**Who needs it**
- Machine builders who load lathes, presses and test stations. They fit the arm into their own cells and hang their own gripper on it.
- The product is a small six-axis industrial arm, run from a separate cabinet.
- Volume: 500 a year.

**What it must do**
- Carry 7 kg, with the centre of mass up to 80 mm in front of the tool face and 40 mm to one side.
- Reach 906 mm from the first axis to the wrist centre.
- Return to a point within ±0.03 mm.
- Speed: at least 200°/s on the first two axes, 280°/s on the third and 350°/s on the last three.
- Travel: ±150° at the base, 200° in all at shoulder and elbow, ±150° at the forearm, ±100° at the wrist and ±300° at the tool.

**What it must fit**
- Mass no more than 60 kg, so that two people can lift it in.
- Facing forward, nothing more than 150 mm to either side of its middle plane, as arms stand side by side.
- Four M12 bolts, on a mounting face within 250 mm square.
- Tool face to ISO 9409-1-31.5-4-M5.
- 220 V supply, 1.3 kVA averaged over a work cycle.
- At least six spare signal wires and a 4 mm air line at 6 bar, led inside as far as the elbow. The arm's own cables stay inside throughout.

**Where it works**
- Indoors, beside machines that splash coolant. The wrist must meet IP67.

**Safety and upkeep**
- It holds its pose when power fails.
- The first three axes stop mechanically if control is lost.
- It knows its position after a night without power. Any backup cell can be changed from outside with the arm in place.

---

**What 7 kg asks of each joint**

The payload weighs 69 N. At the wrist its lever is √(164² + 40²) = 169 mm, so J5 holds 11.6 N m, and about 12 with the wrist's own weight. J4 sees the same when the wrist is bent square. At J3 the lever is about 0.60 m, or 41 N m, and I estimate 23 N m more for forearm and wrist. At J2, with the arm level and stretched, the load gives 69 N × 1.04 m = 72 N m, and the links about 100.

Reach comes from a 30 mm forward offset of J2, a 440 mm upper arm, and a forearm 435 mm long and 35 mm above the elbow axis: 30 + 440 + √(435² + 35²) = 906 mm.

**Gears without backlash**

One arc minute of play at J1 moves the wrist by 0.26 mm, nine times the allowance. That rules out ordinary planetary gears. I use strain wave reducers on all six axes. Encoder resolution isn't the limit: 17 bits through 100:1 is 0.0004 mm at full reach.

Each drive gives the lesser of what its reducer bears and what its motor gives through it at 75% efficiency.

| Axis | Motor, W | Ratio | Held, N m | Rated, N m | Peak, N m | °/s | Motor rpm |
|---|---|---|---|---|---|---|---|
| J1 | 750 | 100 | – | 178 | 433 | 267 | 4,450 |
| J2 | 750 | 120 | 172 | 178 | 459 | 223 | 4,460 |
| J3 | 400 | 80 | 64 | 76 | 178 | 315 | 4,200 |
| J4 | 150 | 80 | 12 | 28 | 56 | 400 | 5,330 |
| J5 | 100 | 80 | 12 | 15 | 29 | 400 | 5,330 |
| J6 | 100 | 50 | 3 | 11 | 23 | 600 | 5,000 |

J1 holds no weight, but it swings about 15 kg m² at full stretch. 433 / 15 = 29 rad/s², so it reaches full speed in 0.16 s.

**Keeping the arm narrow**

A one-sided shoulder has fewer pieces, but its reducer alone takes the sideways moment when J1 accelerates. I put the upper arm's 140 mm hub between two ears 144 mm apart. The reducer sits on the far side and a thin ball bearing on the near side. J3 and J5 have the same pattern. The bearings float 0.6 mm along their journals, so the reducer alone sets the sideways position and the two don't fight.

The J2 motor is mounted in the hub, on the axis, where its 2.9 kg adds no moment. At J3 an in-line motor would end about 190 mm from the middle plane. I move it 165 mm down the cheek and drive the reducer by a belt, which keeps the cover at 103 mm. The widest point is then the shoulder covers, at 131 mm.

**A way through for the cables**

Fourteen leads and an air tube make a bundle 24 mm across. An outside loop at J1 would snag, so the J1 reducer is hollow, and its motor stands beside it on a belt. A plastic sleeve with a 30 mm bore keeps the bundle off the spinning shaft. J4 has the same arrangement with a 14.5 mm bore.

J2, J3 and J5 have their reducers on the far side and the cables on the near side, through the support bearings. Slack for J2 lies under the shoulder cover. Slack for J5 is two coils in the support's 45 mm bore. The J6 motor rides in the wrist, so no cable crosses the tool axis.

The signal socket, with eight cores, and the air union sit on the elbow's rear cover.

**Links: cast aluminium, 500 sets a year**

Motors and reducers weigh 21 kg, which leaves 39 kg for everything else. Cast iron weighs 2.7 times as much as aluminium at equal walls, so the links are A356. Die casting would need large tools for eleven shapes at a few hundred a year, and welded boxes don't give these hollow curved forms. Sand casting suits. It asks for 1.2° of draft, 2 to 2.5 mm of stock on machined faces and walls of about 4 to 6 mm.

The near cheek of the upper arm is a separate casting, so that the elbow can go in from the side. Crotch and cheeks are scooped, which lets the forearm turn while the elbow is folded.

Shafts and rings are turned: C45 where a seal runs, faces wear or a lip must be thin, and mostly aluminium elsewhere. Motor plates, panels and retainers are laser-cut steel. The pulley guard and the J2 cable sleeve are nylon powder prints, because both have thin walls and odd lugs. The shallow forearm covers are milled from plate.

**Stopping without the controller**

Every motor has a spring-applied brake. At J1 a lug on the shoulder meets a post on the base at about 171°. The drive's peak pushes with 433 / 0.131 = 3.3 kN. At 14 mm above the collar that is 46 N m, and the 13 mm mild steel post bends over at 13³/6 × 235 = 86 N m. So it survives the drive, yields in a crash, and screws out for renewal. But at full stretch and speed the arm brings ½ × 15 × 4.66² = 163 J, and the post takes only 86 × π/2 = 135 J even when bent flat. Before release, a stronger post must be worked out for that energy and that of the spinning motor, belt and gear, with the drive still pushing, and lug and base must then bear its greater force.

J2 meets urethane buffers. Leaning forward, the arm's shank then lands on the J1 lug, where its front wall is thickened to 11 mm. Leaning back, the buffer alone would be the weakest of the stops, so a block cast on the shoulder stands behind it, on two ribs that lead to the bolt ring. The shank lands there 3° past its travel, when the buffer has given 4 mm, and its back wall is 11 mm thick at that spot too. J3 has a steel pin that runs in a groove between rubber buffers.

**A wrist that stays dry**

The tool flange runs in a crossed roller bearing behind a 55 mm lip seal. O-rings close the nose, the J5 support and both sides of the J5 reducer. Cap and gear faces lie on liquid sealant. A threaded port in the head lets each wrist be tested for leaks.

The bearing's rings are clamped by a cap and a ring faced to stop 0.02 mm short. That takes a measurement on every arm.

**Building and servicing it**

The build runs from the base up, with the harness laid in while each link is open. The J2 motor is mated blind, so it drives through a floating-disc coupling with chamfered dogs. Slotted plates and jack screws tension the four belts.

The board for the encoder cell sits on a small hatch in the rear panel, held by four M3 screws. The J1 and J4 belts surround the harness, so changing one means freeing the connector modules or the plugs in the fork.

**Check against the brief**

- Payload: to be tested. The static torques lie within every rating, but J2 is tight, at 172 of 178 N m, and that rests on estimated link masses. The links must be weighed before release, and lightened if they bring more than 106 N m.
- Reach: met, 906 mm.
- Repeatability: to be tested.
- Speed: to be tested. The gearing gives 223°/s or more at J1 and J2, 315 at J3 and 400 or more at the last three, if the motors run to 5,330 rpm. Lifting the full load at 200°/s takes 172 N m × 3.5 rad/s / 0.75 = 800 W from J2's 750 W motor, and at 280°/s J3 needs 64 N m × 4.89 rad/s / 0.75 = 417 W from its 400 W, so they can do that only for short moves.
- Travel: met. J1 and J4 ±170° (±150° asked), J2 226° and J3 230° (200°), J5 ±120° (±100°), J6 ±360° (±300°).
- Mass: met at the specified 49 kg, with 60 allowed. My link-by-link estimate is nearer 53 kg, so the first arm must be weighed.
- Width: met, 131 of 150 mm to each side.
- Mounting: met. Four 13.5 mm holes on a 176 mm square, on a face about 216 by 218 mm, within the 250 mm square.
- Tool face: met, with four M5 threads on a 31.5 mm circle, a 40 mm spigot, a 20 mm recess and a 5 mm dowel hole.
- Supply: 220 V met; 1.3 kVA to be tested. The motors add up to 2,250 W, so the limit holds only as an average.
- Cables and services: met. The arm's own leads run inside, with eight spare cores (six asked) and a 4 mm line rated for 10 bar (6 asked). From the elbow on, the builder's hoses run outside.
- IP67 at the wrist, and splashes on the rest: to be tested. The near side of J5 has only its ball bearing's own seals, which aren't made for immersion, so a lip seal must be added there first.
- Holding on power loss: brakes on all axes; their grip is to be tested.
- Mechanical stops: fitted on J1 to J3. Not met at J1, whose post is too weak for a crash at full speed. At J2 and J3 the crash forces on the castings and on J3's 10 mm pin must be worked out, then tested. The model doesn't have the stronger post yet: it still has the 13 mm one.
- Position memory and cell change: not met yet, though the layout has room for both. The encoders draw under 1 mA, so an AA lithium cell of about 2 Ah will back them up for some 2,000 hours, and it will come out with the hatch. Cell and holder aren't in the model yet, only their board, and must be added.

design.py (build123d, millimetres) builds the pieces and their assembly, and ends with product, the parts list, where each made piece names the folder of its shop programs. Its other words: bodies: what moves as one, the first standing still; joins: how the copies of a body hold; joints: a tree, each at 0 in the pose drawn; couples: gears, screws, belts and cables; cables: drawn only; order: each copy with the way it comes from, and how far; show: about six seconds of the product at work; stands: false if it is held, hung or bolted down; mounted: what a wall, door or bench holds; yearly: how many are made in a year; spec: the ratings, loads, sizes and flows of such a product; drives: what moves each axis; tools: tool points with their payload; unit: two parts of one bought reducer or screw. Part 1 of 5:

FILE: design.py
"""Six-axis industrial arm: 7 kg payload, 906 mm reach, 49 kg.

Base and shoulder are drawn in the product's frame. The upper arm has its origin on J2 and z toward J3; the elbow has its
origin on J3 and x along the forearm; the forearm's frame lies on J4, the wrist's in the wrist centre. All drives lie on the
far side (+y), the harness and the fork supports on the near side. An outline is a list of circles (x, y, radius) that it
wraps like a belt; a negative radius is a hollow.
"""

import math
from functools import cache
from typing import NamedTuple

from build123d import *


# ---------------------------------------------------------------- axes
J2_X, J2_Z = 30, 380
UPPER_ARM, ELBOW_OFFSET, FOREARM, HAND = 440, 35, 435, 84
POSE = {"J1": 0, "J2": 26, "J3": 5, "J4": 0, "J5": 0, "J6": 0}  # plus is up and back
TRAVEL = {"J1": (-170, 170), "J2": (-130, 96), "J3": (-65, 165), "J4": (-170, 170), "J5": (-120, 120), "J6": (-360, 360)}
SPEED = {"J1": 267, "J2": 223, "J3": 315, "J4": 400, "J5": 400, "J6": 600}
RATIO = {"J1": 100, "J2": 120, "J3": 80, "J4": 80, "J5": 80, "J6": 50}

# ---------------------------------------------------------------- shop sizes
DRAFT = math.tan(math.radians(1.2))  # the links' castings taper from their parting, mostly at y = 0
STOCK = 2.5  # on faces of castings that are machined
LEAD = 0.5  # lead-in chamfers
SLIP, PUSH, PRESS = 0.04, 0.02, 0.1  # play of a pilot and in a bearing; interference of the shoulder plug
MILLED = 0.08  # more play in a seat that is milled round, where no boring head reaches
FLOAT, NIP = 0.6, 0.02  # end play of a support bearing on its journal; the gap under what clamps a bearing ring, before its screws are tight
PITCH = {3: 0.5, 4: 0.7, 5: 0.8, 6: 1.0, 8: 1.25, 20: 1.5}  # M20 is a fine thread
CLEAR = {3: 3.4, 4: 4.5, 5: 5.5, 6: 6.6, 8: 9}
HEAD = {3: 5.5, 4: 7, 5: 8.5, 6: 10, 8: 13}  # ISO 4762; a head is as high as its thread is wide
SOCKET = {3: 2.5, 4: 3, 5: 4, 6: 5, 8: 6}
WASHER = {3: (7, 0.5), 4: (9, 0.8), 5: (10, 1)}  # captive on its screw, ISO 10644: diameter and thickness
O_RING_CORD, O_RING_W, O_RING_DEEP = 1.5, 2, 1.25  # and its groove
ZERO_D, ZERO_DEEP = 3, 2.5  # a pair of reamed holes across each joint takes a two-pin gauge at zero


def ring(pcd, count, start=0, at=(0, 0)):
    """Spots on a bolt circle."""
    return [(at[0] + pcd / 2 * math.cos(t), at[1] + pcd / 2 * math.sin(t)) for t in (math.radians(start + 360 * k / count) for k in range(count))]


def polar(r, angle, at=(0, 0)):
    return ring(2 * r, 1, angle, at)[0]


def both(*spots):
    """The spots and their mirror images about the first axis."""
    return [(a, side * b) for a, b in spots for side in (1, -1)]


def mirrored(half):
    """An outline from its half below the first axis."""
    return half + [(x, -y, r) for x, y, r in half[::-1]]


def rect(x0, x1, y0, y1, r):
    """The outline of a rectangle with round corners."""
    return [(x1 - r, y0 + r, r), (x1 - r, y1 - r, r), (x0 + r, y1 - r, r), (x0 + r, y0 + r, r)]


# ---------------------------------------------------------------- bought drives, to catalogue sizes
class Reducer(NamedTuple):
    """A hollow strain wave unit. Its flange seats on z = 0 and its output looks up."""

    size: int
    od: float
    flange: float
    pcd: float
    screw: int
    body: float
    depth: float
    out_z: float
    length: float
    bore: float
    shaft: float
    out_d: float
    out_pcd: float
    in_d: float
    in_pcd: float
    in_screw: int
    grams: tuple

    @property
    def in_z(self):
        return self.out_z + 1 - self.length


UNIT_32 = Reducer(32, 147, 11, 132, 5, 115, 32.5, 25, 65.5, 36, 44, 97, 72, 54, 45, 4, (3060, 900, 400))
UNIT_25 = Reducer(25, 115, 9, 102, 4, 90, 27.5, 21, 55.5, 29, 35, 76, 57, 42, 35.5, 3, (1428, 420, 200))
UNIT_17 = Reducer(17, 84, 7, 74, 3, 64, 28.5, 20, 56.5, 19, 24, 54, 40, 32, 25.5, 3, (680, 200, 95))
UNIT_SCREWS, INPUT_SCREWS = 12, 6
OUT_PROUD, OUT_PILOT = 3, 2.5  # the output stands proud of its housing, and so far in the link that it carries
FLAT_OD, FLAT_FLANGE, FLAT_PCD, FLAT_PILOT, FLAT_PILOT_L = 80, 7.5, 74, 66, 4.5  # J5: flat unit 17
FLAT_OUT_D, FLAT_OUT_Z, FLAT_OUT_PCD, FLAT_HAT, FLAT_WAVE_Z = 62, -11, 54, 44, (-8.5, -2.5)
CUP_OD, CUP_RING, CUP_PCD, CUP_TEETH_D, CUP_DEPTH, CUP_BOLTS = 60, 5, 54, 43.8, 7.5, 8  # J6: flat cup set 17
CUP_BOSS, CUP_BOSS_T, CUP_BOSS_PCD, CUP_BORE, CUP_HUB, CUP_HUB_L = 27.2, 2, 19.5, 11, 17, 6


class Plug(NamedTuple):
    """A latching plug for a motor's lead: width, height and length of its body and of its nose; it is round if they are as wide as high.
    Ribs on the nose key it, so that no kind goes into the socket of another."""

    name: str
    rating: str
    finish: str
    grams: int
    body: tuple
    nose: tuple
    ribs: list
    walls: tuple = ()  # across its socket, between phases, earth and brake


HEAVY_PLUG = Plug("Heavy", "six-way power {}, 400 V, 16 A", "black plastic", 9, (19, 13, 12), (16.4, 10.4, 9), [(5.5, 5.2)], (-2.85, 2.85))
LEAD_PLUG = Plug("Lead", "six-way power {}, coding A, 250 V, 5 A", "black plastic", 2, (10, 7, 8), (8, 5, 5), [(-2, 2.5), (2, 2.5)])
ENCODER_PLUG = Plug("Encoder", "round six-way shielded signal {}, coding A, 30 V, 1 A", "black plastic", 2, (7, 7, 8), (5.6, 5.6, 5), [polar(2.8, a) for a in (-45, 45)])
J6_LEAD_PLUG = LEAD_PLUG._replace(name="J6 lead", rating=LEAD_PLUG.rating.replace("coding A", "coding B"), finish="white plastic", ribs=[(0, 2.5), (3, -2.5)])
J6_ENCODER_PLUG = ENCODER_PLUG._replace(name="J6 encoder", rating=ENCODER_PLUG.rating.replace("coding A", "coding B"), finish="white plastic", ribs=[polar(2.8, a) for a in (-115, 0, 115)])
PLUG_RIB, PLUG_WALL, PLUG_GAP, PLUG_BACK = 0.6, 1, 0.5, 18  # a rib's radius, a socket's wall, the room beside a plug, and from a motor's axis to the back of its power plug
PLUG_LATCH = (0.35, 1.2, 0.7)  # its barb, half its width, and its thickness


class Motor(NamedTuple):
    """An AC servo motor with brake and encoder. Its flange seats on z = 0 and its shaft looks up."""

    watts: int
    frame: float
    length: float
    pilot: float
    pcd: float
    screw: int
    screws: int
    flange: float
    shaft: float
    shaft_l: float
    key: float
    grams: tuple  # stator, rotor, brake, encoder
    socket: Plug = None  # for its power plug, beside one for its encoder's; without them it has flying leads

    @property
    def holes(self):
        return ring(self.pcd, self.screws, 45)

    @property
    def torque(self):
        """N m without end, at 3000 rpm."""
        return self.watts / (math.tau * 50)

    @property
    def key_top(self):
        return self.shaft / 2 + 0.4 * self.key

    @property
    def encoder(self):
        """Its diameter; the two larger frames share one."""
        return min(0.7 * self.frame, 42)


SERVO_750 = Motor(750, 80, 116, 70, 90, 5, 4, 7, 19, 35, 6, (1500, 650, 620, 130), HEAVY_PLUG)
SERVO_400 = Motor(400, 60, 100, 50, 70, 4, 4, 7, 14, 30, 5, (780, 320, 360, 90))
SERVO_150 = Motor(150, 40, 98, 30, 46, 4, 2, 5, 8, 18, 3, (330, 130, 140, 50), LEAD_PLUG)
SERVO_100 = Motor(100, 40, 86, 30, 46, 4, 2, 5, 8, 18, 3, (260, 100, 140, 50))
MOTOR_PILOT_L, MOTOR_PLATE, SLOT_TRAVEL, SLOT_PLAY, KEY_PLAY = 2.5, 5, 4, 0.6, 0.3
STATOR_END, BRAKE_END, LEAD_BLOCK = 0.58, 0.82, 10  # shares of a motor's length; half the width of the block beside its encoder


class Belt(NamedTuple):
    """A round-tooth belt on two pulleys of one size."""

    pitch: float
    teeth: int
    pulley: int
    width: float
    land: float  # inside the pitch line
    back: float  # outside it
    groove: float  # a groove's width
    deep: float
    reach: float  # from the motor's face to the middle of the belt
    motor: Motor
    flanges: int = 2  # on the motor's pulley; if it has only the inner one, the reducer's pulley has the other

    @property
    def centres(self):
        return (self.teeth - self.pulley) * self.pitch / 2

    @property
    def od(self):
        return self.pulley * self.pitch / math.pi - 2 * self.land

    @property
    def face(self):
        """The length of a pulley's teeth."""
        return self.width + 1.5


BELT = {
    "J1": Belt(5, 92, 44, 15, 0.57, 1.2, 3.2, 2.2, 27.5, SERVO_750),
    "J3": Belt(5, 106, 40, 9, 0.57, 1.2, 3.2, 2.2, 24, SERVO_400),
    "J4": Belt(3, 74, 42, 6, 0.38, 0.85, 1.9, 1.3, 14, SERVO_150, 1),  # this motor faces its reducer, and slides into the belt
    "J5": Belt(3, 110, 28, 6, 0.38, 0.85, 1.9, 1.3, 14, SERVO_100),
}
FLANGE_RISE = 2  # of a pulley's flange, over its teeth
TOOTH_FLARE, BELT_TOOTH = 1.4, [(0.2, 0.85), (0.4, 0.5), (0.46, 0)]  # half a tooth, in shares of a groove's width and depth
BLOCK_L, BLOCK_W, BLOCK_H, BLOCK_AXIS, BLOCK_SCREWS, JACK_GAP, JACK_L = 21, 8, 9, 4.3, 14, 4, 16  # tension block

# bearings and seals: bore, outside, width
J1_SEAL, J6_SEAL = (130, 160, 12), (55, 63, 5)
J2_BEARING, J3_BEARING, J4_BEARING, J5_BEARING, J6_BEARING = (110, 140, 16), (60, 78, 10), (70, 90, 10), (50, 65, 7), (50, 66, 8)
INPUT_BEARING, INPUT_FLANGE, INPUT_PLAY, WASHER_T = (8, 16, 5), (18, 1.1), 0.1, 0.8
DOWEL, SMALL_DOWEL = (5, 12), (3, 10)

# harness clamps and earths
CLIP_T, CLIP_W, CLIP_LEG = 1.2, 10, 7  # a P-clip's band, and from its bundle to its screw
BASE_CLIP, CHEEK_CLIP, FORK_CLIP = (37, 25), (330, 18), (372, 4)  # where along the harness, and the bundle's diameter
J2_CLIP, ELBOW_CLIP, FOREARM_CLIP = (39, 11), (-11, CHEEK_CLIP[1]), (229, 12)
# In the larger clips the bundle is wrapped in rubber tape, so that they grip; the tape isn't drawn
CHEEK_RUN_X, CHEEK_CLIP_Y, FORK_RUN_Z = -21, -74, 3.4
ELBOW_RUN, SHELF_T = (-6, 54), 8  # the harness crosses the elbow at this x and z, from a clip on a shelf that leaves the way to the J3 screws free
IN_LINE_X, IN_LINE_Y, IN_LINE_Z = (255, 267), -2, (-6, 6)
J3_PLUGS = {"J3 power": (-39, -79.5, 281), "J3 encoder": (-7, -89, 272)}  # beside the bundle, in the side support's hollow
J2_SLEEVE_D, J2_SLEEVE_WALL, J2_SLEEVE_Y, J2_SLEEVE_PLAY = 100, 1.5, (-84.5, -50), 0.3
J2_LEG_W, J2_LEG_R, J2_FOOT_T, J2_LUG_T, J2_EAR_X = 14, 45, 4, 3, 46
TIE_W, TIE_HEAD, WRIST_TIE = 4.8, (8, 7, 4.5), (-23, 2.5, 0.9, -23.9)  # the wrist's tie: its place, width and thickness, and the y of the leads in it
BRACKET_T, BRACKET_W, BRACKET_FOOT, BRACKET_TONGUE, BRACKET_SCREWS = 1.5, 14, 52, 42, [(36, 0), (46, 0)]
TUNNEL_RUN, BRACKET_X, TIE_Y = (-10, 254), 2, -62
SLEEVE_RIM_Z, RETAINER_T = 2.5, 1.5  # a cable sleeve's rim lies so far over its reducer's output, under a ring
BASE_EARTH, SHOULDER_EARTH, PANEL_EARTH, STUD = (-44, 60), (58, 241), (0, 140), (4, 10)
ELBOW_EARTH, ELBOW_EARTH_Z, FOREARM_EARTH = (-8, 22), 57.3, (270, 28)
LUG, LOCK_WASHER_T = (8, 1.6, 14, 4.2), 0.5  # a ring terminal: palm, its thickness, reach and tube

# ---------------------------------------------------------------- base
FOOT, FOOT_H, FOOT_LUG_H, FOOT_LUG, FOOT_R = 104, 28, 23, 58, 10  # half its width; the corner lugs begin at FOOT_LUG
FOOT_BOLTS, FOOT_HOLE, FOOT_DOWELS = both((88, 88), (-88, 88)), 13.5, [(66, -92), (-66, 92)]
PAD_Y, PAD_X, PAD_HOLE_X, PAD_HOLE_Z = 109, 52, 40, 15
DRUM_LOW_R, DRUM_R, DRUM_BAND, BASE_H, BASE_WALL = 108, 118, 14, 212, 6
BOX_X, BOX_Y, BOX_TOP = -176, 60, 207
BOX_END = [(54, 26, 6), (54, 187, 6), (44, 199, 6), (0, BOX_TOP - 300, 300), (-44, 199, 6), (-54, 187, 6), (-54, 26, 6)]
BOX_OPENING, BOX_FLANGE = rect(-49, 49, 32, 194, 6), 9
PANEL, PANEL_T = [(54, 26, 5.5), (54, 187, 5.5), (44, 199, 5.5), (-44, 199, 5.5), (-54, 187, 5.5), (-54, 26, 5.5)], 2
GASKET_T, GASKET_GAP = 1.2, 1  # free and squeezed
PANEL_SCREWS = [(side * y, z) for y, z in ((54, 38), (54, 110), (54, 182), (22, 200), (22, 26)) for side in (1, -1)]
BOTTOM_R, BOTTOM_T, BOTTOM_OPENING, BOTTOM_RECESS, BOTTOM_FLANGE = 100, 3, 88, 6.5, 16
BOTTOM_SCREWS = ring(188, 8, 22.5)
J1_SEAT_Z, DECK_T, J1_MOTOR_Z, J1_LEDGE_X = 116, 12, 74, -77
J1_LEDGE = rect(J1_LEDGE_X, -40, -49, 49, 12)
J1_MOTOR_X = -BELT["J1"].centres
J1_PLATE_SCREWS, J1_PLATE_EDGE = both((-68, 24), (-56, 40)), -76
STOP_X, STOP_D, STOP_TOP, STOP_SEAT, STOP_BUFFER = -131, 13, 229, 202, (19, 18)  # the post, and its urethane sleeve
STOP_THREAD, STOP_RELIEF, STOP_COLLAR, STOP_FLATS, STOP_BOSS = (20, 10), (17.7, 2.5), (24, 2), (11, 6), (40, 192)  # the collar is sunk, to give the post a lever to bend by
MAIN_Z, MAIN_FOOT, MAIN_BODY, MAIN_WINDOW, MAIN_SCREWS = 92, (93, 43, 4), (73, 43, 29), (60, 35), both((41.5, 16), (-41.5, 16))  # connector, size 10B
MAIN_TAIL = 2  # the modules end so far outside the panel
SIGNAL_AT, AIR_AT, SIGNAL_D, AIR_D = (-37, 50), (37, 50), 16, 12  # on the panel, seen from behind
BOARD_Z, BOARD, BOARD_SCREWS, STANDOFF = 171, (76, 38, 1.6), both((34.5, 15), (-34.5, 15)), (4.2, 6)
HATCH, HATCH_WINDOW, HATCH_SCREWS = rect(-49.5, 49.5, 140, 195.5, 4), rect(-38.5, 38.5, 147, 191, 2), [(side * 45, z) for z in (150, 186) for side in (1, -1)]  # it carries the battery board
BOARD_PLUGS, HOLDER_PEGS = (-12, 12), [(-23.25, 14), (23.25, 2)]  # the pegs are those of an AA holder
SHIELD_T, SHIELD_R, SHIELD_X, SHIELD_TOP, SHIELD_HOLE, SHIELD_LUG_T = 1.5, 86, -59, 35, 44, 9
SHIELD_PCD, SHIELD_ANGLES, CLINCH = 158, (-110, 0, 110), {3: (4.2, 0.9, 6.3, 1.5), 4: (5.4, 0.9, 7.9, 2)}  # a clinch nut's shank and body
SHIELD_SCREWS = [polar(SHIELD_PCD / 2, a) for a in SHIELD_ANGLES]
GUARD_R, GUARD_L, GUARD_LUG, GUARD_NOTCH, GUARD_SCREWS = 40, 56, (16, 7.5, 4), (42, 29), both((48, 43.5))  # from the J1 motor

# ---------------------------------------------------------------- shoulder
SKIRT_Z, SKIRT_TOP, COVER_FOOT = 214, 243, 224
EAR_R, EAR_IN, EAR_OUT, EAR_RIM_Y, EAR_COVER_Y, EAR_BEVEL = 79, 72, 88, 106, 131, 27
SHOULDER_SIDE = [(190, 196, 36), (134, 283, -50), (J2_X, J2_Z, EAR_R), (-135, 320, -70), (-190, 212, 36)]
SHOULDER_FLARE = [(DRUM_R, SKIRT_TOP), (128, 290), (165, 365)]  # radius and height: the skirt swells out to the covers
RIDGE_Z, EAR_ROUND, FLARE_ROUND = 277, 14, 10
FORK_GAP = [(150, 242, 24), (150, 490, 24), (-160, 490, 24), (-160, 254, 24), (-50, RIDGE_Z - 20, -20), (46, RIDGE_Z - 20, -20)]
LUG_R, LUG_W, LUG_TOP, LUG_BLEND, LUG_RAMP, EAR_CHAMFER = 140, 22, 235, 6, 7, 6
LUG_PAD, LUG_RIB, LUG_RIB_T = (102, 28), [(112, 9), (50, 33)], 8  # behind the stop lug, a pad and two ribs lead a crash to the bolt ring
J2_BUFFER, J2_BUFFER_STUD, J2_BUFFER_Y, J2_BUFFER_BOSS = (20, 15), (6, 10), -39, (24, 19)
J2_STOPS = [(-0.7, (48, 82), 14), (1, (-79.5, 120), 180)]  # past each end of J2's travel, the spot of the shank that meets a buffer, and the way it looks
J2_REST, J2_REST_W, J2_REST_PAST = rect(-98, -80.2, 98, 119, 2), 24, 3  # the solid stop behind the rear buffer, drawn in the upper arm's frame when that is so far past its travel
J2_REST_RIB = [(-112, 9), (-50, 9)]  # two ribs under it lead a crash to the bolt ring
EAR_BORE, EAR_PLAY, EAR_FLANGE_D, EAR_FLANGE_T, EAR_PCD = 114, SLIP + MILLED, 136, 6, 125
EAR_POCKET, EAR_POCKET_Y = [(58, 250, 10), (56, 288, 10), (-38, 296, 10), (-52, 250, 10)], 79
TUNNEL, SHOULDER_WALL = rect(-28, 28, 238, 270, 8), 6
J1_SHAFT_D, J1_SHAFT_BORE, J1_SHAFT_PCD, J1_SHAFT_WEB, J1_SHAFT_FLANGE, J1_SPIGOT = 102, 90, 114, 8, 16, (100, 4)
J1_SHAFT_SCREWS, J1_DOWEL, EAR_DOWEL = ring(J1_SHAFT_PCD, 12, 15), polar(J1_SHAFT_PCD / 2, 0), polar(EAR_PCD / 2, 0)
PLUG_D, PLUG_L, PLUG_RIM, PLUG_PULLER = 88, 6, (92, 1.5), 6
EAR_SCREWS = [(*polar(74, a, (J2_X, J2_Z)), a) for a in (-16, 31, 80, 131)] + [(-45, 374, 171), (-60, 298, 165), (78, 293, -10)]  # and the way its notch opens
SKIRT_SCREWS = [(70, 232), (-70, 232)]
EAR_SCREW_SEAT, SKIRT_SCREW_SEAT, COVER_WALL, COVER_BOSS, NOTCH_W = 98, 91.5, 4, 6.8, 8
SKIRT_PLUG, ARM_PLUG, PLUG_T = (11, 11), (15, 14), 6  # width and height of the rubber plugs

# ---------------------------------------------------------------- upper arm
HUB_Y, ARM_WALL = 70, 5.5
SHANK = [  # z, back, front, half width, corner radius
    (0, -77, 66, 62, 13), (40, -78, 66, 62, 13), (75, -79, 50, 62, 13), (115, -79.5, 42, 62, 13), (160, -79, 37.5, 62, 13),
    (198, -78, 36.5, 62, 13), (225, -77.5, 36, 66, 17), (255, -77.5, 37, 74, 22), (290, -76, 38.5, 76, 22),
]
SHANK_PAD = (96, 178, 70)  # the front wall swells inward where it lands on the stop lug, once the forward J2 buffer has given way
SHANK_BACK_PAD = (-138.5, 109, 70)  # and the back wall where it lands on the shoulder's solid stop
CHEEK_R, CHEEK_LOW_R, CHEEK_LOW, CHEEK_BEVEL = 63, 59, (-20, 280), 2
CHEEK = [(0, UPPER_ARM, CHEEK_R), (*CHEEK_LOW, CHEEK_LOW_R)]
CHEEK_L = math.dist((0, UPPER_ARM), CHEEK_LOW)
CHEEK_TILT = math.degrees(math.atan2(-CHEEK_LOW[0], UPPER_ARM - CHEEK_LOW[1]))
CHEEK_IN, CHEEK_OUT, CHEEK_RIM, CHEEK_FLOOR, ARM_RIM_Y, ARM_COVER_Y, ARM_BEVEL = 59, 78, 10, 68, 89, 103, 16
CROTCH = [(98, 262, 8), (98, 530, 8), (-120, 530, 8), (-120, 262, 8), (-48, 301, -20), (0, 295, -26), (48, 266, 4)]
SEAM_Z, SEAM_Y, SEAM_FLANGE = 198, -48, 10  # where the side support meets the arm
SUPPORT_SCREWS, SUPPORT_SEAT = [(-48, 303), (6, 298), (-54, 258), (12, 254)], -64
SUPPORT_DOWELS, SUPPORT_WINDOW = [(-68, 228), (26, 228)], rect(-42, 0, 240, 292, 10)
SEAM_SCREWS, SEAM_SCREW_SEAT, ARM_PLUG_X = [(-69, 205, 225), (27.5, 205, -45)], -52, -21
ARM_COVER_SCREWS = [(-35, 46, 127), (42, 56.5, 90), (115, 54.8, 90), (192, 44, 55)]  # down the cheek from J3, across it, the way its notch opens
ARM_SCREW_SEAT = 87
J2_OUT_Y, J2_MOTOR_Y, J2_MOTOR_WALL, J2_RING, J2_PLATE_WEB, J2_SUPPORT_BORE = 70, -8, 9, 12, 9.5, 102
OLDHAM_D, OLDHAM_T, OLDHAM_PLAY, OLDHAM_WEB, OLDHAM_HUB, OLDHAM_DOG = 65, 3.5, 0.2, 4.5, 32, (24.7, 31.5, 8)  # the J2 coupling; a dog's radii and width
OLDHAM_LEAD, OLDHAM_BARREL, OLDHAM_FLOAT, OLDHAM_LIP = 0.8, OLDHAM_HUB + 0.2, 0.4, (15, 2)  # the dogs' chamfer, the hub under the disc, its play in the ring, and its stop on the shaft's end
J2_SEAT_Y = J2_OUT_Y - UNIT_32.out_z
J3_SEAT_Y, J3_MOTOR_Y, J3_POCKET = 55, 66, 112
J3_OUT_Y = J3_SEAT_Y - UNIT_25.out_z
J3_PLATE_SCREWS, J3_PLATE_EDGE = both((24, 38.5), (-5, 38.5)), 42  # from the motor toward J3, and across
SWEEP_R = 77.5  # crotch and cheeks are scooped so that the forearm can turn with the elbow folded
J3_STOP_R, J3_STOP_PIN, J3_STOP_OUT, J3_GROOVE, J3_OVERRUN = 52, (10, 24), 9, (14, 8), 1.5  # a pin on the side support runs in a groove of the elbow
J3_STOP_VENT = 4  # the pin is caught between the floors of its seat and of the groove; a hole behind it lets the air out and a punch in
J2_ZERO_Y, J3_ZERO_X, J3_ZERO_Y, J3_ZERO_Z = (66, 76), 68.2, (-49, -63), -36

# ---------------------------------------------------------------- elbow and forearm
FORE_Y, FORE_Z, FORE_EDGE, FORE_WALL = 57, 53, 5, 5  # half width, half height
ELBOW_FRONT, ELBOW_BACK = 114, -64
ELBOW_SIDE = [(-54, -53, 12), (38, -38, 27), (96, -48, -30), (132, -6, 12), (132, 76, 12), (-37, 76, 12), (-54, 55, 12)]
ELBOW_OPENING, ELBOW_FLANGE = rect(-43, 24, -40, 44, 6), 10
ELBOW_COVER, ELBOW_COVER_T, ELBOW_COVER_BEVEL = rect(-52, 52, -50, 56, 8), 9, 3.5
ELBOW_COVER_WALL, ELBOW_COVER_SEAT, ELBOW_SIGNAL_AT, ELBOW_AIR_AT = 3, 4.5, (24, 27), (0, 31)
ELBOW_COVER_SCREWS = [(side * 44, z) for z in (-43, 49) for side in (1, -1)]
LID, LID_OPENING, LID_Z, LID_T, LID_FLANGE = rect(-28, 71, -46, 46, 10), rect(-19, 62, -37, 37, 10), 84, 1.5, 7  # over the J4 belt
LID_SCREWS = both((-21.5, 39.5), (21.5, 41.5), (64.5, 39.5))
J3_WEB, J4_SEAT_X, J4_RING, J4_PLATE_X, J4_PLATE_EDGE, J4_JACK_Y = 6, 80, 8, 34, 21.5, -31.5
J4_MOTOR_Z = ELBOW_OFFSET - BELT["J4"].centres
J4_PLATE_SCREWS = [(-33, J4_MOTOR_Z + dz) for dz in (-13, 13)]
J4_SHAFT_WEB, J4_SHAFT_PCD, J4_SPIGOT = 4.5, 62, (53, 4)
J4_DOWEL, FORK_DOWEL, J4_ZERO_X, J5_ZERO_Y = polar(J4_SHAFT_PCD / 2, 0), (49, 18), (108, 120), (43, 24)
EXTENSION_X, EXTENSION_WEB, EXTENSION_FLANGE = (116, 206), 7, 10  # the fork is flanged on just behind its covers
FORK_FLANGE_X, FORK_SPIGOT, FORK_SCREWS = 214, (76, 4), [(side * 50, z) for z in (-36, 0, 36) for side in (1, -1)]
TIP_R, TAPER_X = 48, 320
FORK_SIDE = [(100, 45, 8), (100, -45, 8), (TAPER_X, 247, 300), (FOREARM, 0, TIP_R), (TAPER_X, -247, 300)]
FORK_IN, FORK_OUT, FORK_BOSS_R, FORK_BOSS_Y, FORK_BOSS_BEVEL, FORK_RIM = 40.5, 46, 46.5, 31, 6.5, 8
FORK_STOCK, FORK_FACED_X, FORK_WALL_Y = 2, 373, 29.5
WRIST_GAP = [(354, -62, 6), (510, -62, 6), (510, 62, 6), (354, 62, 6), (359, 23, -12), (359, -23, -12)]
FORE_COVER_X, FORE_COVER_WALL, FORE_SCREW_SEAT, FORE_NOTCH_W, STRIP_T = 216, 2.5, 52.5, 6, 2.5
FORE_COVER_SCREWS = [(x, side * z, side * 90) for x, z in ((230, 48), (320, 48), (409, 44)) for side in (1, -1)] + [(FOREARM + 43.3, 0, 0)]
FORE_INNER_SCREWS = both((359, 21))
J5_SEAT_Y, J5_MOTOR_Y, J5_PLATE_T, J5_SUPPORT_T, J5_SUPPORT_BORE = 36, 35.5, 2, 2.5, 45
J5_SEAT_CORD, J5_SEAT_CHAMFER = 1, 1.4  # an O-ring round the J5 reducer's pilot lies in its seat's chamfer, and keeps water out of the fork
J5_SEAT_RING_Z = (J5_SEAT_CORD / 2 - J5_SEAT_CHAMFER) / (1 + math.sqrt(2))  # there the reducer's flange and the chamfer squeeze it alike
J5_MOTOR_X = FOREARM - BELT["J5"].centres
J5_PLATE_SCREWS, J5_PLATE_EDGE = both((-12, 29), (12, 29)), 27  # from the motor

# ---------------------------------------------------------------- wrist
WRIST_SIDE, WRIST_Y, WRIST_WALL = [(0, 0, 44), (-40, 20, 12), (-40, -20, 12)], (-39, 30), 4
HEAD_D, HEAD_X, NOSE_X, CAP_X = 79, 59, 71, 78  # the wrist body, its nose and the cap end at these x
NECK_D, NECK_X = 73, (44, 46)  # behind the head, and where it swells to the head
WRIST_PLUG, WRIST_PLUG_X, WRIST_PLUG_TURN = (5, 4), 52, 30  # it closes the port for the leak test, so far below the near side
HEAD_STEPS, HEAD_FLAT_Y = [(49, 34.5), (47, 32.5), (45, WRIST_Y[1])], 38  # the head's far side clears the fork's boss (radius, y) and its cheek
CAP_D, CAP_PCD, CAP_SCREWS, CAP_SEAT = 76, 72, 12, 74
J5_WEB, J5_OUT_RING, J5_SINK = 4, 45, (6.5, 1.7)  # the web is a wall of the J5 gear's grease room, and has an O-ring inside its screws
J5_OUT_SCREWS = [polar(FLAT_OUT_PCD / 2, a) for a in (60, 90, 120, 240, 270, 300)]
J5_SUNK_SCREWS = [polar(FLAT_OUT_PCD / 2, a) for a in (-30, 0, 30, 150, 180, 210)]  # these lie flush beside the J6 motor
J6_MOTOR_X, J6_SEAT_X, J6_BEARING_X, NOSE_SPIGOT, NOSE_WEB = 42.5, 57.5, 64, (66, 9.5), 4.5
ADAPTER_D, ADAPTER_RIM, ADAPTER_WEB, NOSE_DOWEL = 53, 5, 2.5, polar(CAP_PCD / 2, 270)
J6_OUT_X, CUP_ROOM, CLAMP_RING_T, CLAMP_RING_BORE, CLAMP_RING_SCREWS = J6_SEAT_X + CUP_DEPTH, 46, 1.5, 27, ring(35, 8, 22.5)
TOOL_D, TOOL_PCD, TOOL_RECESS, TOOL_SPIGOT_L = 40, 31.5, (20, 4), 6  # ISO 9409-1-31.5-4-M5


# ================================================================ features
def contour(circles, grow=0):
    """The face inside an outline, larger by grow all round."""
    wheels = [(Vector(x, y), r + grow) for x, y, r in circles]
    if len(wheels) == 1:
        return Face(Wire.make_circle(wheels[0][1], Plane(wheels[0][0])))
    pairs = list(zip(wheels, wheels[1:] + wheels[:1]))
    normals = [math.atan2((b - a).Y, (b - a).X) - math.acos((ra - rb) / (b - a).length) for (a, ra), (b, rb) in pairs]
    on = lambda centre, r, t: centre + Vector(math.cos(t), math.sin(t)) * r
    edges = []
    for ((a, ra), (b, rb)), start, end in zip(pairs, normals[-1:] + normals, normals):
        sweep = (end - start) % math.tau if ra > 0 else -((start - end) % math.tau)
        edges.append(Edge.make_three_point_arc(on(a, ra, start), on(a, ra, start + sweep / 2), on(a, ra, end)))
        edges.append(Edge.make_line(on(a, ra, end), on(b, rb, end)))
    return Face(Wire(edges))


def grown(circles, by):
    return [(x, y, r + by) for x, y, r in circles]


def plane(axis, at):
    """The plane across an axis. Its own x and y are the two other coordinates: (y, z), (x, z) or (x, y)."""
    return {"X": Plane.YZ.offset(at), "Y": Plane.XZ.offset(-at), "Z": Plane.XY.offset(at)}[axis]


def point(axis, at, spot):
    return plane(axis, at).from_local_coords(tuple(spot[:2]))


def way(up):
    return point(up[1], 1, (0, 0)) * (1 if up[0] == "+" else -1)


def facing(up, at, spot=(0, 0), turn=0):
    """A frame on a spot of a face, with z looking up and x along X (or Y, on a face that looks along X), then turned."""
    return Location(Plane(point(up[1], at, spot), way(up[0] + "Y" if up[1] == "X" else "+X"), way(up))) * Rot(0, 0, turn)


def prism(circles, axis, start, end):
    return Solid.extrude(plane(axis, start) * contour(circles), way("+" + axis) * (end - start))


def block(x0, x1, y0, y1, z0, z1):
    return Solid.make_box(abs(x1 - x0), abs(y1 - y0), abs(z1 - z0), Plane((min(x0, x1), min(y0, y1), min(z0, z1))))


def slab(circles, levels, rounds=(), axis="Y"):
    """An outline lofted along an axis through levels (place, growth), with the edges at some places rounded (place, radius)."""
    with BuildPart() as body:
        loft([plane(axis, at) * contour(circles, grow) for at, grow in levels], ruled=True)
        for at, radius in rounds:
            fillet([e for e in body.edges() if all(abs(plane(axis, at).to_local_coords(e @ t).Z) < 1e-4 for t in (0, 0.5, 1))], radius)
    return body.part


def drafted(circles, near, far, edge=0, grow=0):
    """A side outline from y = near to far, with draft both ways from the parting."""
    crown = grow + max(-near, far) * DRAFT
    return slab(circles, [(y, crown - abs(y) * DRAFT) for y in (near, 0, far)], [(near, edge), (far, edge)] if edge else [])


def turned(profile, axis="Z", spot=(0, 0)):
    """A profile of (radius, place) revolved about an axis through a spot."""
    section = Face(Wire.make_polygon([point(axis, at, (spot[0] + r, spot[1])) for r, at in profile]))
    return Solid.revolve(section, 360, Axis(point(axis, 0, spot), way("+" + axis)))


class Cut(NamedTuple):
    """A machined feature, made from a face that looks up (as "+Y") and lies at a place on that axis.

    face: all above that place, inside an outline and round the islands; drill, tap, ream: holes at spots; gauge: a hole that
    is reamed to its floor; sink: a counterbore; pocket: round recesses; seat: a round recess that fits; groove: a ring for an O-ring,
    by its inner diameter; notch: a round-ended slot from each spot outward, for a screw's head; teeth: flared notches round a pulley;
    chamfer: a lead-in round the top of each island."""

    name: str
    kind: str
    up: str
    at: float
    spots: list
    d: float = 0
    depth: float = 0
    through: bool = False
    islands: tuple = ()
    lead: float = LEAD  # the chamfer at a seat's mouth

    def level(self, depth):
        return self.at - depth if self.up[0] == "+" else self.at + depth

    @property
    def drilled(self):
        """The depth of the drill's full diameter."""
        return self.depth + (0 if self.through else {"tap": 2.5 * PITCH.get(self.d, 0), "ream": 1}.get(self.kind, 0))

    def solids(self):
        axis, r, top = self.up[1], self.d / 2, -0.01
        if self.kind == "face":
            room = prism(self.spots, axis, self.at, self.level(-self.depth))
            return [room.cut(*(prism(i, axis, self.level(1), self.level(-self.depth - 1)) for i in self.islands)) if self.islands else room]
        if self.kind == "chamfer":
            low, high = self.level(self.depth), self.level(top)
            return [prism(grown(i, LEAD), axis, low, high) - slab(i, [(low, 0), (high, top - self.depth)], axis=axis) for i in self.islands]
        if self.kind == "groove":
            return [turned([(x, self.level(z)) for x, z in ((r, top), (r + O_RING_W, top), (r + O_RING_W, self.depth), (r, self.depth))], axis, spot) for spot in self.spots]
        if self.kind in ("notch", "teeth"):
            mouth = r * (TOOTH_FLARE if self.kind == "teeth" else 1)
            return [prism([(x, y, r), (*polar(1.5 * self.d, a, (x, y)), mouth)], axis, self.at, self.level(-self.depth)) for x, y, a in self.spots]
        core = (self.d - {"tap": PITCH.get(self.d), "ream": 0.2}.get(self.kind, 0)) / 2
        mouth = [(r + self.lead, top), (r + self.lead, 0), (r, self.lead)] if self.kind == "seat" else [(r, top)]
        if self.through or self.kind in ("sink", "pocket", "seat"):
            floor = [(r, self.depth + 0.01 * self.through), (0, self.depth + 0.01 * self.through)]
        else:
            floor = [(r, self.depth), *([(core, self.depth), (core, self.drilled)] if core < r else []), (0, self.drilled + 0.6 * core)]
        return [turned([(x, self.level(z)) for x, z in [(0, top), *mouth, *floor]], axis, spot) for spot in self.spots]


def face(name, up, at, outline, height=2 * STOCK + 2, islands=()):
    return Cut(name, "face", up, at, outline, depth=height, islands=islands)


def zero_hole(up, at, spot):
    """It is drilled from a little over a cast face, so that it breaks out cleanly."""
    return Cut("zero hole", "gauge", up, at + (1 if up[0] == "+" else -1), [spot], ZERO_D, ZERO_DEEP + 1)


def dowel_hole(up, at, spot, dowel=DOWEL, through=0):
    return Cut("dowel", "ream", up, at, [spot], dowel[0], through or dowel[1] / 2 + 0.5, bool(through))


def machine(cuts):
    """Takes the machined features from the part that is being built."""
    for cut in cuts:
        add(cut.solids(), mode=Mode.SUBTRACT)


def cast(outside, room, cuts):
    """A casting: its outside less its cored room, then machined."""
    with BuildPart() as casting:
        add(outside)
        add(room, mode=Mode.SUBTRACT)
        machine(cuts)
    return casting.part


CENTRE = [(0, 0)]


# ================================================================ base
@cache
def base_outside():
    low, high = -STOCK, BASE_H + STOCK
    with BuildPart() as base:
        add(turned([(0, low - 4), (DRUM_LOW_R, low - 4), (DRUM_LOW_R, FOOT_H - 2), (DRUM_R, BASE_H - DRUM_BAND), (DRUM_R, high + 4), (0, high + 4)]))
        with BuildPart() as foot:
            add(prism(rect(-FOOT - 2, FOOT + 2, -FOOT, FOOT, FOOT_R), "Z", low - 4, FOOT_H + 4))
            add(drafted(rect(-FOOT + 1, FOOT - 1, -20, FOOT_H - 1, 2), -FOOT, FOOT, 1.5), mode=Mode.INTERSECT)
            for sx in (1, -1):  # the corner lugs lie lower, for the floor bolts
                for sy in (1, -1):
                    x0, x1 = sorted((sx * FOOT_LUG, sx * (FOOT + 20)))
                    add(slab(rect(x0, x1, FOOT_LUG_H, FOOT_H + 20, 3), [(sy * FOOT_LUG, -0.5), (sy * (FOOT + 1), 0.5)]), mode=Mode.SUBTRACT)
        add(drafted(rect(-PAD_X, PAD_X, -20, FOOT_H - 0.5, 2), -PAD_Y, PAD_Y, 1.5))
        with BuildPart() as box:
            add(prism(grown(BOX_END, 0.01), "X", BOX_X - STOCK - 2, -80))
            add(drafted(rect(BOX_X - STOCK, -60, 20.8, BOX_TOP + 10, 2), -BOX_Y - 1, BOX_Y + 1, grow=-0.5), mode=Mode.INTERSECT)
        add(drafted(rect(-200, 140, low, high, 5), -125, 125), mode=Mode.INTERSECT)
    return base.part


@cache
def base_room():
    deck_top, deck_low, seal_low = J1_SEAT_Z + STOCK, J1_SEAT_Z - DECK_T, BASE_H - J1_SEAL[2] - 6
    inside = lambda z: DRUM_LOW_R - BASE_WALL + (DRUM_R - DRUM_LOW_R) * max(z - FOOT_H, 0) / (BASE_H - FOOT_H)
    bore, neck, collar, roof = UNIT_32.body / 2 - STOCK, UNIT_32.od / 2 + 1.5, J1_SEAL[1] / 2 + 8, BASE_H - 8
    with BuildPart() as room:
        add(turned([(0, -10), (BOTTOM_OPENING, -10), (BOTTOM_OPENING, BOTTOM_FLANGE), (inside(0) - 4, BOTTOM_FLANGE), (inside(0), BOTTOM_FLANGE + 4),
                    (inside(deck_low), deck_low - 4), (inside(deck_low) - 4, deck_low), (bore, deck_low), (bore, deck_top), (inside(deck_top) - 4, deck_top),
                    (inside(deck_top), deck_top + 4), (inside(roof), roof - 4), (inside(roof) - 4, roof), (collar + 4, roof), (collar, seal_low),
                    (neck, seal_low), (neck, BASE_H + 10), (0, BASE_H + 10)]))
        with BuildPart(mode=Mode.SUBTRACT):  # ledge under the deck, for the motor plate
            add(prism(J1_LEDGE, "Z", J1_MOTOR_Z - STOCK, deck_low + 1))
            add(prism([(0, 0, UNIT_32.body / 2 + 1.5)], "Z", 0, BASE_H), mode=Mode.SUBTRACT)
        add(prism(rect(-BOX_Y + BASE_WALL, BOX_Y - BASE_WALL, 26, seal_low + 1, 10), "X", BOX_X + BOX_FLANGE, J1_LEDGE_X - 0.5))
        add(prism(BOX_OPENING, "X", BOX_X - 10, BOX_X + BOX_FLANGE + 1))
        add(prism([(STOP_X, 0, STOP_BOSS[0] / 2)], "Z", STOP_BOSS[1], BOX_TOP), mode=Mode.SUBTRACT)
        for spot, a in zip(SHIELD_SCREWS, SHIELD_ANGLES):  # lugs for the belt shield
            add(prism([(*spot, 6), (*polar(DRUM_LOW_R, a), 8)], "Z", SHIELD_TOP - STOCK, SHIELD_TOP + SHIELD_LUG_T), mode=Mode.SUBTRACT)
    return room.part


J1_BLOCK_X = J1_PLATE_EDGE + JACK_GAP + BLOCK_W / 2
PAD_HOLES = [(-PAD_HOLE_X, PAD_HOLE_Z), (PAD_HOLE_X, PAD_HOLE_Z)]
BASE_CUTS = [
    face("foot", "-Z", 0, rect(-125, 125, -125, 125, 12)),
    Cut("bottom plate recess", "pocket", "-Z", 0, CENTRE, 2 * BOTTOM_R + 1, BOTTOM_RECESS),
    face("motor plate ledge", "-Z", J1_MOTOR_Z, grown(J1_LEDGE, 0.7), STOCK + 1),
    Cut("belt shield's seat", "pocket", "-Z", SHIELD_TOP - STOCK - 0.5, CENTRE, 2 * SHIELD_R + 2, STOCK + 0.5),
    Cut("bottom plate screws", "tap", "-Z", BOTTOM_RECESS, BOTTOM_SCREWS, 4, BOTTOM_FLANGE - BOTTOM_RECESS, True),
    Cut("floor bolts", "drill", "-Z", 0, FOOT_BOLTS, FOOT_HOLE, FOOT_LUG_H + 2, True),
    Cut("floor dowels", "ream", "-Z", 0, FOOT_DOWELS, 8, 12),
    face("top", "+Z", BASE_H, [(0, 0, DRUM_R + 2)]),
    Cut("lip seal", "seat", "+Z", BASE_H, CENTRE, J1_SEAL[1], J1_SEAL[2] + 1),
    Cut("reducer flange", "pocket", "+Z", J1_SEAT_Z + STOCK + 0.5, CENTRE, UNIT_32.od + 2, STOCK + 0.5),
    Cut("reducer", "seat", "+Z", J1_SEAT_Z, CENTRE, UNIT_32.body + MILLED, DECK_T + 0.5, True),
    Cut("stop post's seat", "pocket", "+Z", BOX_TOP + 1, [(STOP_X, 0)], STOP_COLLAR[0] + 0.5, BOX_TOP + 1 - STOP_SEAT),
    Cut("stop post", "tap", "+Z", STOP_SEAT, [(STOP_X, 0)], STOP_THREAD[0], STOP_SEAT - STOP_BOSS[1], True),
    face("panel face", "-X", BOX_X, rect(-72, 72, 8, 220, 12)),
    Cut("panel screws", "tap", "-X", BOX_X, PANEL_SCREWS, 4, 6.2),
]
BASE_JIG = [
    Cut("reducer screws", "tap", "+Z", J1_SEAT_Z, ring(UNIT_32.pcd, UNIT_SCREWS), 5, 10.5),
    Cut("motor plate screws", "tap", "-Z", J1_MOTOR_Z, J1_PLATE_SCREWS, 5, 12.5),
    Cut("tension block screws", "tap", "-Z", J1_MOTOR_Z, both((J1_BLOCK_X, BLOCK_SCREWS / 2)), 3, 8),
    Cut("earth lead's screw", "tap", "-Z", J1_SEAT_Z - DECK_T, [BASE_EARTH], 4, 7),
    Cut("belt shield's screws", "tap", "-Z", SHIELD_TOP, SHIELD_SCREWS, 4, SHIELD_LUG_T, True),
    zero_hole("+Y", DRUM_R, (0, BASE_H - 4)),
    *[Cut("lifting threads", "tap", up, y, PAD_HOLES, 8, 12) for up, y in (("+Y", PAD_Y), ("-Y", -PAD_Y))],
    *[Cut("thread for the site's earth", "tap", up, y, [(0, PAD_HOLE_Z)], 4, 7) for up, y in (("+Y", PAD_Y), ("-Y", -PAD_Y))],
]


def make_base():
    return cast(base_outside(), base_room(), BASE_CUTS + BASE_JIG)


# ================================================================ shoulder
@cache
def shoulder_skin(wall=0):
    """Shoulder and covers as one body; with a wall, the room inside the covers."""
    bevel = wall * 0.42
    levels = [(EAR_COVER_Y - wall, -EAR_BEVEL - bevel), (EAR_RIM_Y - bevel, -0.5 - wall)]
    flare = [(r - wall * 1.05, z) for r, z in SHOULDER_FLARE]
    with BuildPart() as skin:
        add(slab(SHOULDER_SIDE, [*((-y, g) for y, g in levels), (0, EAR_RIM_Y * DRAFT - 0.5 - wall), *levels[::-1]], [(s * y, EAR_ROUND - wall) for y, _ in levels for s in (1, -1)]))
        with BuildSketch(Plane.XZ):
            with BuildLine():
                Polyline(flare[2], (flare[2][0], 470), (0, 470), (0, SKIRT_Z - 8), (flare[0][0], SKIRT_Z - 8), flare[0])
                ThreePointArc(*flare)
            make_face()
        revolve(axis=Axis.Z, mode=Mode.INTERSECT)
        swell = max((f for f in skin.faces() if f.geom_type in (GeomType.TORUS, GeomType.REVOLUTION)), key=lambda f: f.area)
        fillet(swell.edges().filter_by(GeomType.CIRCLE, reverse=True), FLARE_ROUND - wall)
    return skin.part


def stop_lug():
    """It meets the stop post on the base. A ramp on its top runs up into the floor between the ears."""
    y = LUG_W / 2 + LUG_BLEND
    root = math.sqrt((DRUM_R + LUG_BLEND) ** 2 - y**2) - 0.3
    plan = mirrored([(DRUM_R - 14, -y - 8, 1), (root - LUG_BLEND - 3.5, -y - 8, 1), (root, -y, -LUG_BLEND), (LUG_R - 1.5, 2 - LUG_W / 2, 2)])
    ramp = [(DRUM_R - 14, LUG_TOP - 6, 3), (LUG_R - 6, LUG_TOP - 5, 3), (DRUM_R - 9, LUG_TOP + LUG_RAMP - 4, 4)]
    with BuildPart() as lug:
        add(drafted(rect(DRUM_R - 20, LUG_R, SKIRT_Z - 12, LUG_TOP, 5), -y - 10, y + 10, grow=-0.6))
        add(prism(plan, "Z", SKIRT_Z - 20, LUG_TOP + 5), mode=Mode.INTERSECT)
        add(drafted(ramp, LEAD - LUG_W / 2, LUG_W / 2 - LEAD, 1.5))
    return lug.part


def j2_buffers():
    """The seats of the two buffers, with z toward the shank."""
    return [Pos(J2_X, J2_BUFFER_Y, J2_Z) * Rot(0, -end - past, 0) * Pos(x, 0, z) * Rot(0, -90 - a, 0) * Pos(0, 0, -J2_BUFFER[1]) for end, (past, (x, z), a) in zip(TRAVEL["J2"], J2_STOPS)]


@cache
def shoulder_outside():
    with BuildPart() as shoulder:
        add(shoulder_skin())
        for side in (1, -1):
            add(slab(rect(-180, 180, COVER_FOOT + 2, 500, 3), [(side * (EAR_OUT + STOCK), 0), (side * 140, 1.2)]), mode=Mode.SUBTRACT)
        add(stop_lug())
        add(drafted(rect(-180, 180, SKIRT_Z - STOCK, 500, 5), -125, 125), mode=Mode.INTERSECT)
    return shoulder.part


def fork_gap():
    with BuildPart() as gap:
        add(slab(FORK_GAP, [(-EAR_IN, 0), (EAR_IN, 0)], [(-EAR_IN, 10), (EAR_IN, 10)]))
        for side in (1, -1):  # below the hub, the ears' inner front edges are bevelled
            with BuildPart():
                add(slab(FORK_GAP, [(side * (EAR_IN - 1), -10), (side * (EAR_IN + EAR_CHAMFER), -10 - EAR_CHAMFER)]))
                add(block(J2_X, 2 * DRUM_R, -EAR_OUT, EAR_OUT, SKIRT_Z, J2_Z), mode=Mode.INTERSECT)
                add(slab(SHOULDER_SIDE, [(side * (EAR_IN - 2), -EAR_CHAMFER - 1), (side * (EAR_IN + EAR_CHAMFER + 1), 2)]), mode=Mode.SUBTRACT)
                add(turned([(0, side * (EAR_IN - 2)), (EAR_R + 10, side * (EAR_IN - 2)), (EAR_R + 3, side * (EAR_OUT - 6)), (0, side * (EAR_OUT - 6))], "Y", (J2_X, J2_Z)), mode=Mode.SUBTRACT)
    return gap.part

@cache
def shoulder_room():
    boss, tube, j2 = J1_SHAFT_PCD / 2 + 8, PLUG_D / 2 + 6, (J2_X, J2_Z)
    with BuildPart() as room:
        with BuildPart():  # hollow under the floor, round the bolt ring and the cable tunnel
            add(turned([(boss, SKIRT_Z - 10), (DRUM_R - SHOULDER_WALL, SKIRT_Z - 10), (DRUM_R - SHOULDER_WALL, RIDGE_Z), (tube, RIDGE_Z), (tube, SKIRT_Z + 28), (boss, SKIRT_Z + 18)]))
            add(slab(SHOULDER_SIDE, [(-EAR_IN + 1, -SHOULDER_WALL), (EAR_IN - 1, -SHOULDER_WALL)]), mode=Mode.INTERSECT)
            add(prism(grown(FORK_GAP, SHOULDER_WALL + 1), "Y", -EAR_OUT, EAR_OUT), mode=Mode.SUBTRACT)
            add(block(-34, 34, -EAR_OUT, EAR_OUT, SKIRT_Z - 20, RIDGE_Z), mode=Mode.SUBTRACT)
            add(prism(rect(LUG_PAD[0], DRUM_R, -LUG_PAD[1], LUG_PAD[1], 4), "Z", SKIRT_Z - STOCK, RIDGE_Z), mode=Mode.SUBTRACT)
            for side in (1, -1):
                add([prism([(x, side * y, LUG_RIB_T / 2) for x, y in rib], "Z", SKIRT_Z - STOCK, RIDGE_Z) for rib in (LUG_RIB, J2_REST_RIB)], mode=Mode.SUBTRACT)
        add(fork_gap() - stop_lug())
        add(prism([(0, 0, PLUG_D / 2 - STOCK)], "Z", SKIRT_Z - 10, RIDGE_Z + 2))
        add(prism(TUNNEL, "Y", -EAR_OUT - 5, EAR_OUT + 5))
        add(prism([(*j2, EAR_BORE / 2 - STOCK)], "Y", -EAR_OUT - 5, EAR_OUT + 5))
        for side in (1, -1):
            add(slab(EAR_POCKET, [(side * EAR_POCKET_Y, 0), (side * (EAR_OUT + 5), 0.5)], [(side * EAR_POCKET_Y, 3)]))
        add(prism(rect(TUNNEL[0][0] + TUNNEL[0][2] + 1, 72, TUNNEL_RUN[1] - 20, TUNNEL_RUN[1] + 8, 4), "Y", -EAR_IN - 1, -EAR_OUT - 6), mode=Mode.SUBTRACT)  # pad for the harness bracket
        for seat in j2_buffers():
            add(seat * prism([(0, 0, J2_BUFFER_BOSS[0] / 2)], "Z", -J2_BUFFER_BOSS[1], 0), mode=Mode.SUBTRACT)
        add(Pos(J2_X, 0, J2_Z) * Rot(0, -TRAVEL["J2"][1] - J2_REST_PAST, 0) * prism(J2_REST, "Y", -J2_REST_W / 2, J2_REST_W / 2), mode=Mode.SUBTRACT)
    return room.part


def ear_cuts(up):
    y, j2 = way(up).Y * EAR_OUT, [(J2_X, J2_Z)]
    recess = Cut("flange recess", "pocket", up, y, j2, EAR_FLANGE_D + 0.6, EAR_FLANGE_T)
    return [
        face("cover face", up, y, rect(-125, 135, COVER_FOOT, 480, 10), DRUM_R - EAR_OUT + 1),
        recess,
        Cut("pilot", "seat", up, recess.level(EAR_FLANGE_T), j2, EAR_BORE, EAR_OUT - EAR_FLANGE_T - EAR_IN + 0.5, True),
        Cut("flange screws", "tap", up, recess.level(EAR_FLANGE_T), ring(EAR_PCD, 12, 15, j2[0]), 5, EAR_OUT - EAR_FLANGE_T - EAR_IN, True),
        Cut("cover screws", "tap", up, y, EAR_SCREWS + SKIRT_SCREWS, 4, 8.5),
    ]


SHOULDER_CUTS = [
    face("underside", "-Z", SKIRT_Z, rect(-130, 152, -130, 130, 12)),
    Cut("J1 shaft's spigot", "seat", "-Z", SKIRT_Z, CENTRE, J1_SPIGOT[0], J1_SPIGOT[1] + 1),
    Cut("plug", "seat", "-Z", SKIRT_Z + J1_SPIGOT[1] + 1, CENTRE, PLUG_D, RIDGE_Z - SKIRT_Z - J1_SPIGOT[1], True),
    Cut("J1 shaft's screws", "tap", "-Z", SKIRT_Z, J1_SHAFT_SCREWS, 6, 11),
    dowel_hole("-Z", SKIRT_Z, J1_DOWEL),
    *ear_cuts("+Y"),
    dowel_hole("+Y", EAR_OUT - EAR_FLANGE_T, (J2_X + EAR_DOWEL[0], J2_Z)),
    *ear_cuts("-Y"),
    Cut("screws of harness bracket and earth lead", "tap", "-Y", -EAR_OUT, [*((BRACKET_X + x, TUNNEL_RUN[1]) for x, _ in BRACKET_SCREWS), SHOULDER_EARTH], 4, 8.5),
]
SHOULDER_JIG = [zero_hole("+Y", DRUM_R, (0, SKIRT_Z + 4)), zero_hole("+X", J2_X + EAR_R, (J2_ZERO_Y[1], J2_Z))]
BUFFER_TAP = Cut("buffer", "tap", "+Z", 0, CENTRE, J2_BUFFER_STUD[0], J2_BUFFER_STUD[1] + 1.5)


def make_shoulder():
    with BuildPart() as shoulder:
        add(cast(shoulder_outside(), shoulder_room(), SHOULDER_CUTS + SHOULDER_JIG))
        for seat in j2_buffers():
            add(seat * BUFFER_TAP.solids()[0], mode=Mode.SUBTRACT)
    return shoulder.part


def plug_outline(x, z, size):
    """A D that stands on z."""
    w, h = size
    return [(x + w / 2 - 1, z - 5, 1), (x, z + h - w / 2 + 1, w / 2 - 1), (x - w / 2 + 1, z - 5, 1)]


@cache
def shoulder_cover_outside(side):
    with BuildPart() as cover:
        add(shoulder_skin())
        add(slab(rect(-180, 180, COVER_FOOT + 0.5, 500, 3), [(side * (EAR_OUT - 2), 0.2), (side * 140, -0.9)]), mode=Mode.INTERSECT)
    return cover.part


@cache
def shoulder_cover_room(side):
    low = side * (EAR_OUT - 3)
    with BuildPart() as room:
        add(shoulder_skin(COVER_WALL))
        add(slab(rect(-180, 180, COVER_FOOT + 0.5 + COVER_WALL, 500, 3), [(low, 0.2), (side * 140, -1.1)]), mode=Mode.INTERSECT)
        for x, z, a in [*EAR_SCREWS, *((x, z, -90 + math.copysign(50, x)) for x, z in SKIRT_SCREWS)]:  # screw bosses
            add(slab([(x, z, COVER_BOSS), (*polar(14, a, (x, z)), COVER_BOSS + 3)], [(side * 80, -0.2), (side * 130, 0.9)]), mode=Mode.SUBTRACT)
        add(slab([(0, COVER_FOOT + 5, 9.5)], [(side * 80, 0), (side * 130, 1.1)]), mode=Mode.SUBTRACT)
    return room.part


def shoulder_cover_cuts(side):
    out, inward = ("+Y", "-Y")[::side]
    return [
        face("joint face", inward, side * EAR_OUT, rect(-110, 125, 212, 472, 12), 3),
        Cut("rim screws", "drill", inward, side * EAR_OUT, EAR_SCREWS, CLEAR[4], EAR_SCREW_SEAT - EAR_OUT + 1, True),
        Cut("skirt screws", "drill", inward, side * EAR_OUT, SKIRT_SCREWS, CLEAR[4], SKIRT_SCREW_SEAT - EAR_OUT + 1, True),
        Cut("rim screws' heads", "notch", out, side * EAR_SCREW_SEAT, EAR_SCREWS, NOTCH_W, 22),
        Cut("skirt screws' heads", "notch", out, side * SKIRT_SCREW_SEAT, [(*s, -90) for s in SKIRT_SCREWS], NOTCH_W, 10),
        face("plug notch", out, side * (DRUM_R - PLUG_T - 0.5), plug_outline(0, COVER_FOOT + 0.5, SKIRT_PLUG), PLUG_T + 2),
    ]


def shoulder_cover(side):
    return cast(shoulder_cover_outside(side), shoulder_cover_room(side), shoulder_cover_cuts(side))


def make_near_shoulder_cover():
    return shoulder_cover(-1)


def make_far_shoulder_cover():
    return shoulder_cover(1)


# ================================================================ upper arm
def on_cheek(down, across=0):
    """The x and z of a spot that lies so far down the cheek from J3."""
    return polar(across, -CHEEK_TILT, polar(down, -90 - CHEEK_TILT, (0, UPPER_ARM)))


def by_j3_motor(spots):
    return [on_cheek(BELT["J3"].centres - up, across) for up, across in spots]


def shank_section(z, back, front, half, radius):
    lean = half * DRAFT / 2
    with BuildSketch(Plane.XY.offset(z)) as section:
        Polygon((front + lean, 0), (front - lean, half), (back + lean, half), (back - lean, 0), (back + lean, -half), (front - lean, -half), align=None)
        fillet([v for v in section.vertices() if abs(v.Y) > 1], radius)
    return section.sketch


@cache
def arm_skin():
    """Hub, shank and both cheeks, before the fork is cored out."""
    hub = HUB_Y + STOCK
    with BuildPart() as skin:
        loft([shank_section(*row) for row in SHANK])
        add(drafted(CHEEK, -CHEEK_OUT - STOCK, CHEEK_OUT + STOCK))
        add(turned([(0, -hub), (EAR_R, -hub), (EAR_R + hub * DRAFT, 0), (EAR_R, hub), (0, hub)], "Y"))
    return skin.part


def forearm_sweep(wall=0):
    """The room in which the forearm turns when J3 is at the low end of its travel."""
    r, x, ramp = SWEEP_R + wall, ELBOW_FRONT + 1, SWEEP_R - CHEEK_IN + 1
    return Pos(0, 0, UPPER_ARM) * Rot(0, -TRAVEL["J3"][0], 0) * turned([(0, x - ramp), (r - ramp, x - ramp), (r, x), (r, TAPER_X), (0, TAPER_X)], "X", (0, ELBOW_OFFSET))


def cheek_below(top):
    """The cheek's outline, from so far below J3 to its lower end."""
    return [(*on_cheek(top), CHEEK_R + (CHEEK_LOW_R - CHEEK_R) * top / CHEEK_L), CHEEK[1]]


def cheek_pocket(side, top=0):
    """The hollow under an arm cover."""
    return slab(cheek_below(top), [(side * CHEEK_FLOOR, -CHEEK_RIM - 0.3), (side * (CHEEK_OUT + 5), -CHEEK_RIM + 0.2)], [(side * CHEEK_FLOOR, 2.5)])


def crotch_gap(side, start):
    """The fork's gap, from start to a cheek; it bevels the cheek's inner edge."""
    inside, beyond = side * CHEEK_IN, side * (CHEEK_IN + CHEEK_BEVEL + 1)
    return prism(CROTCH, "Y", start, beyond) - slab(CHEEK, [(inside, -CHEEK_BEVEL), (beyond + side, 2)])


@cache
def upper_arm_outside():
    with BuildPart() as arm:
        add(arm_skin())
        add(slab(rect(-150, 150, SEAM_Z + 2, 600, 3), [(SEAM_Y - STOCK, 0), (-100, 1.1)]), mode=Mode.SUBTRACT)
    return arm.part
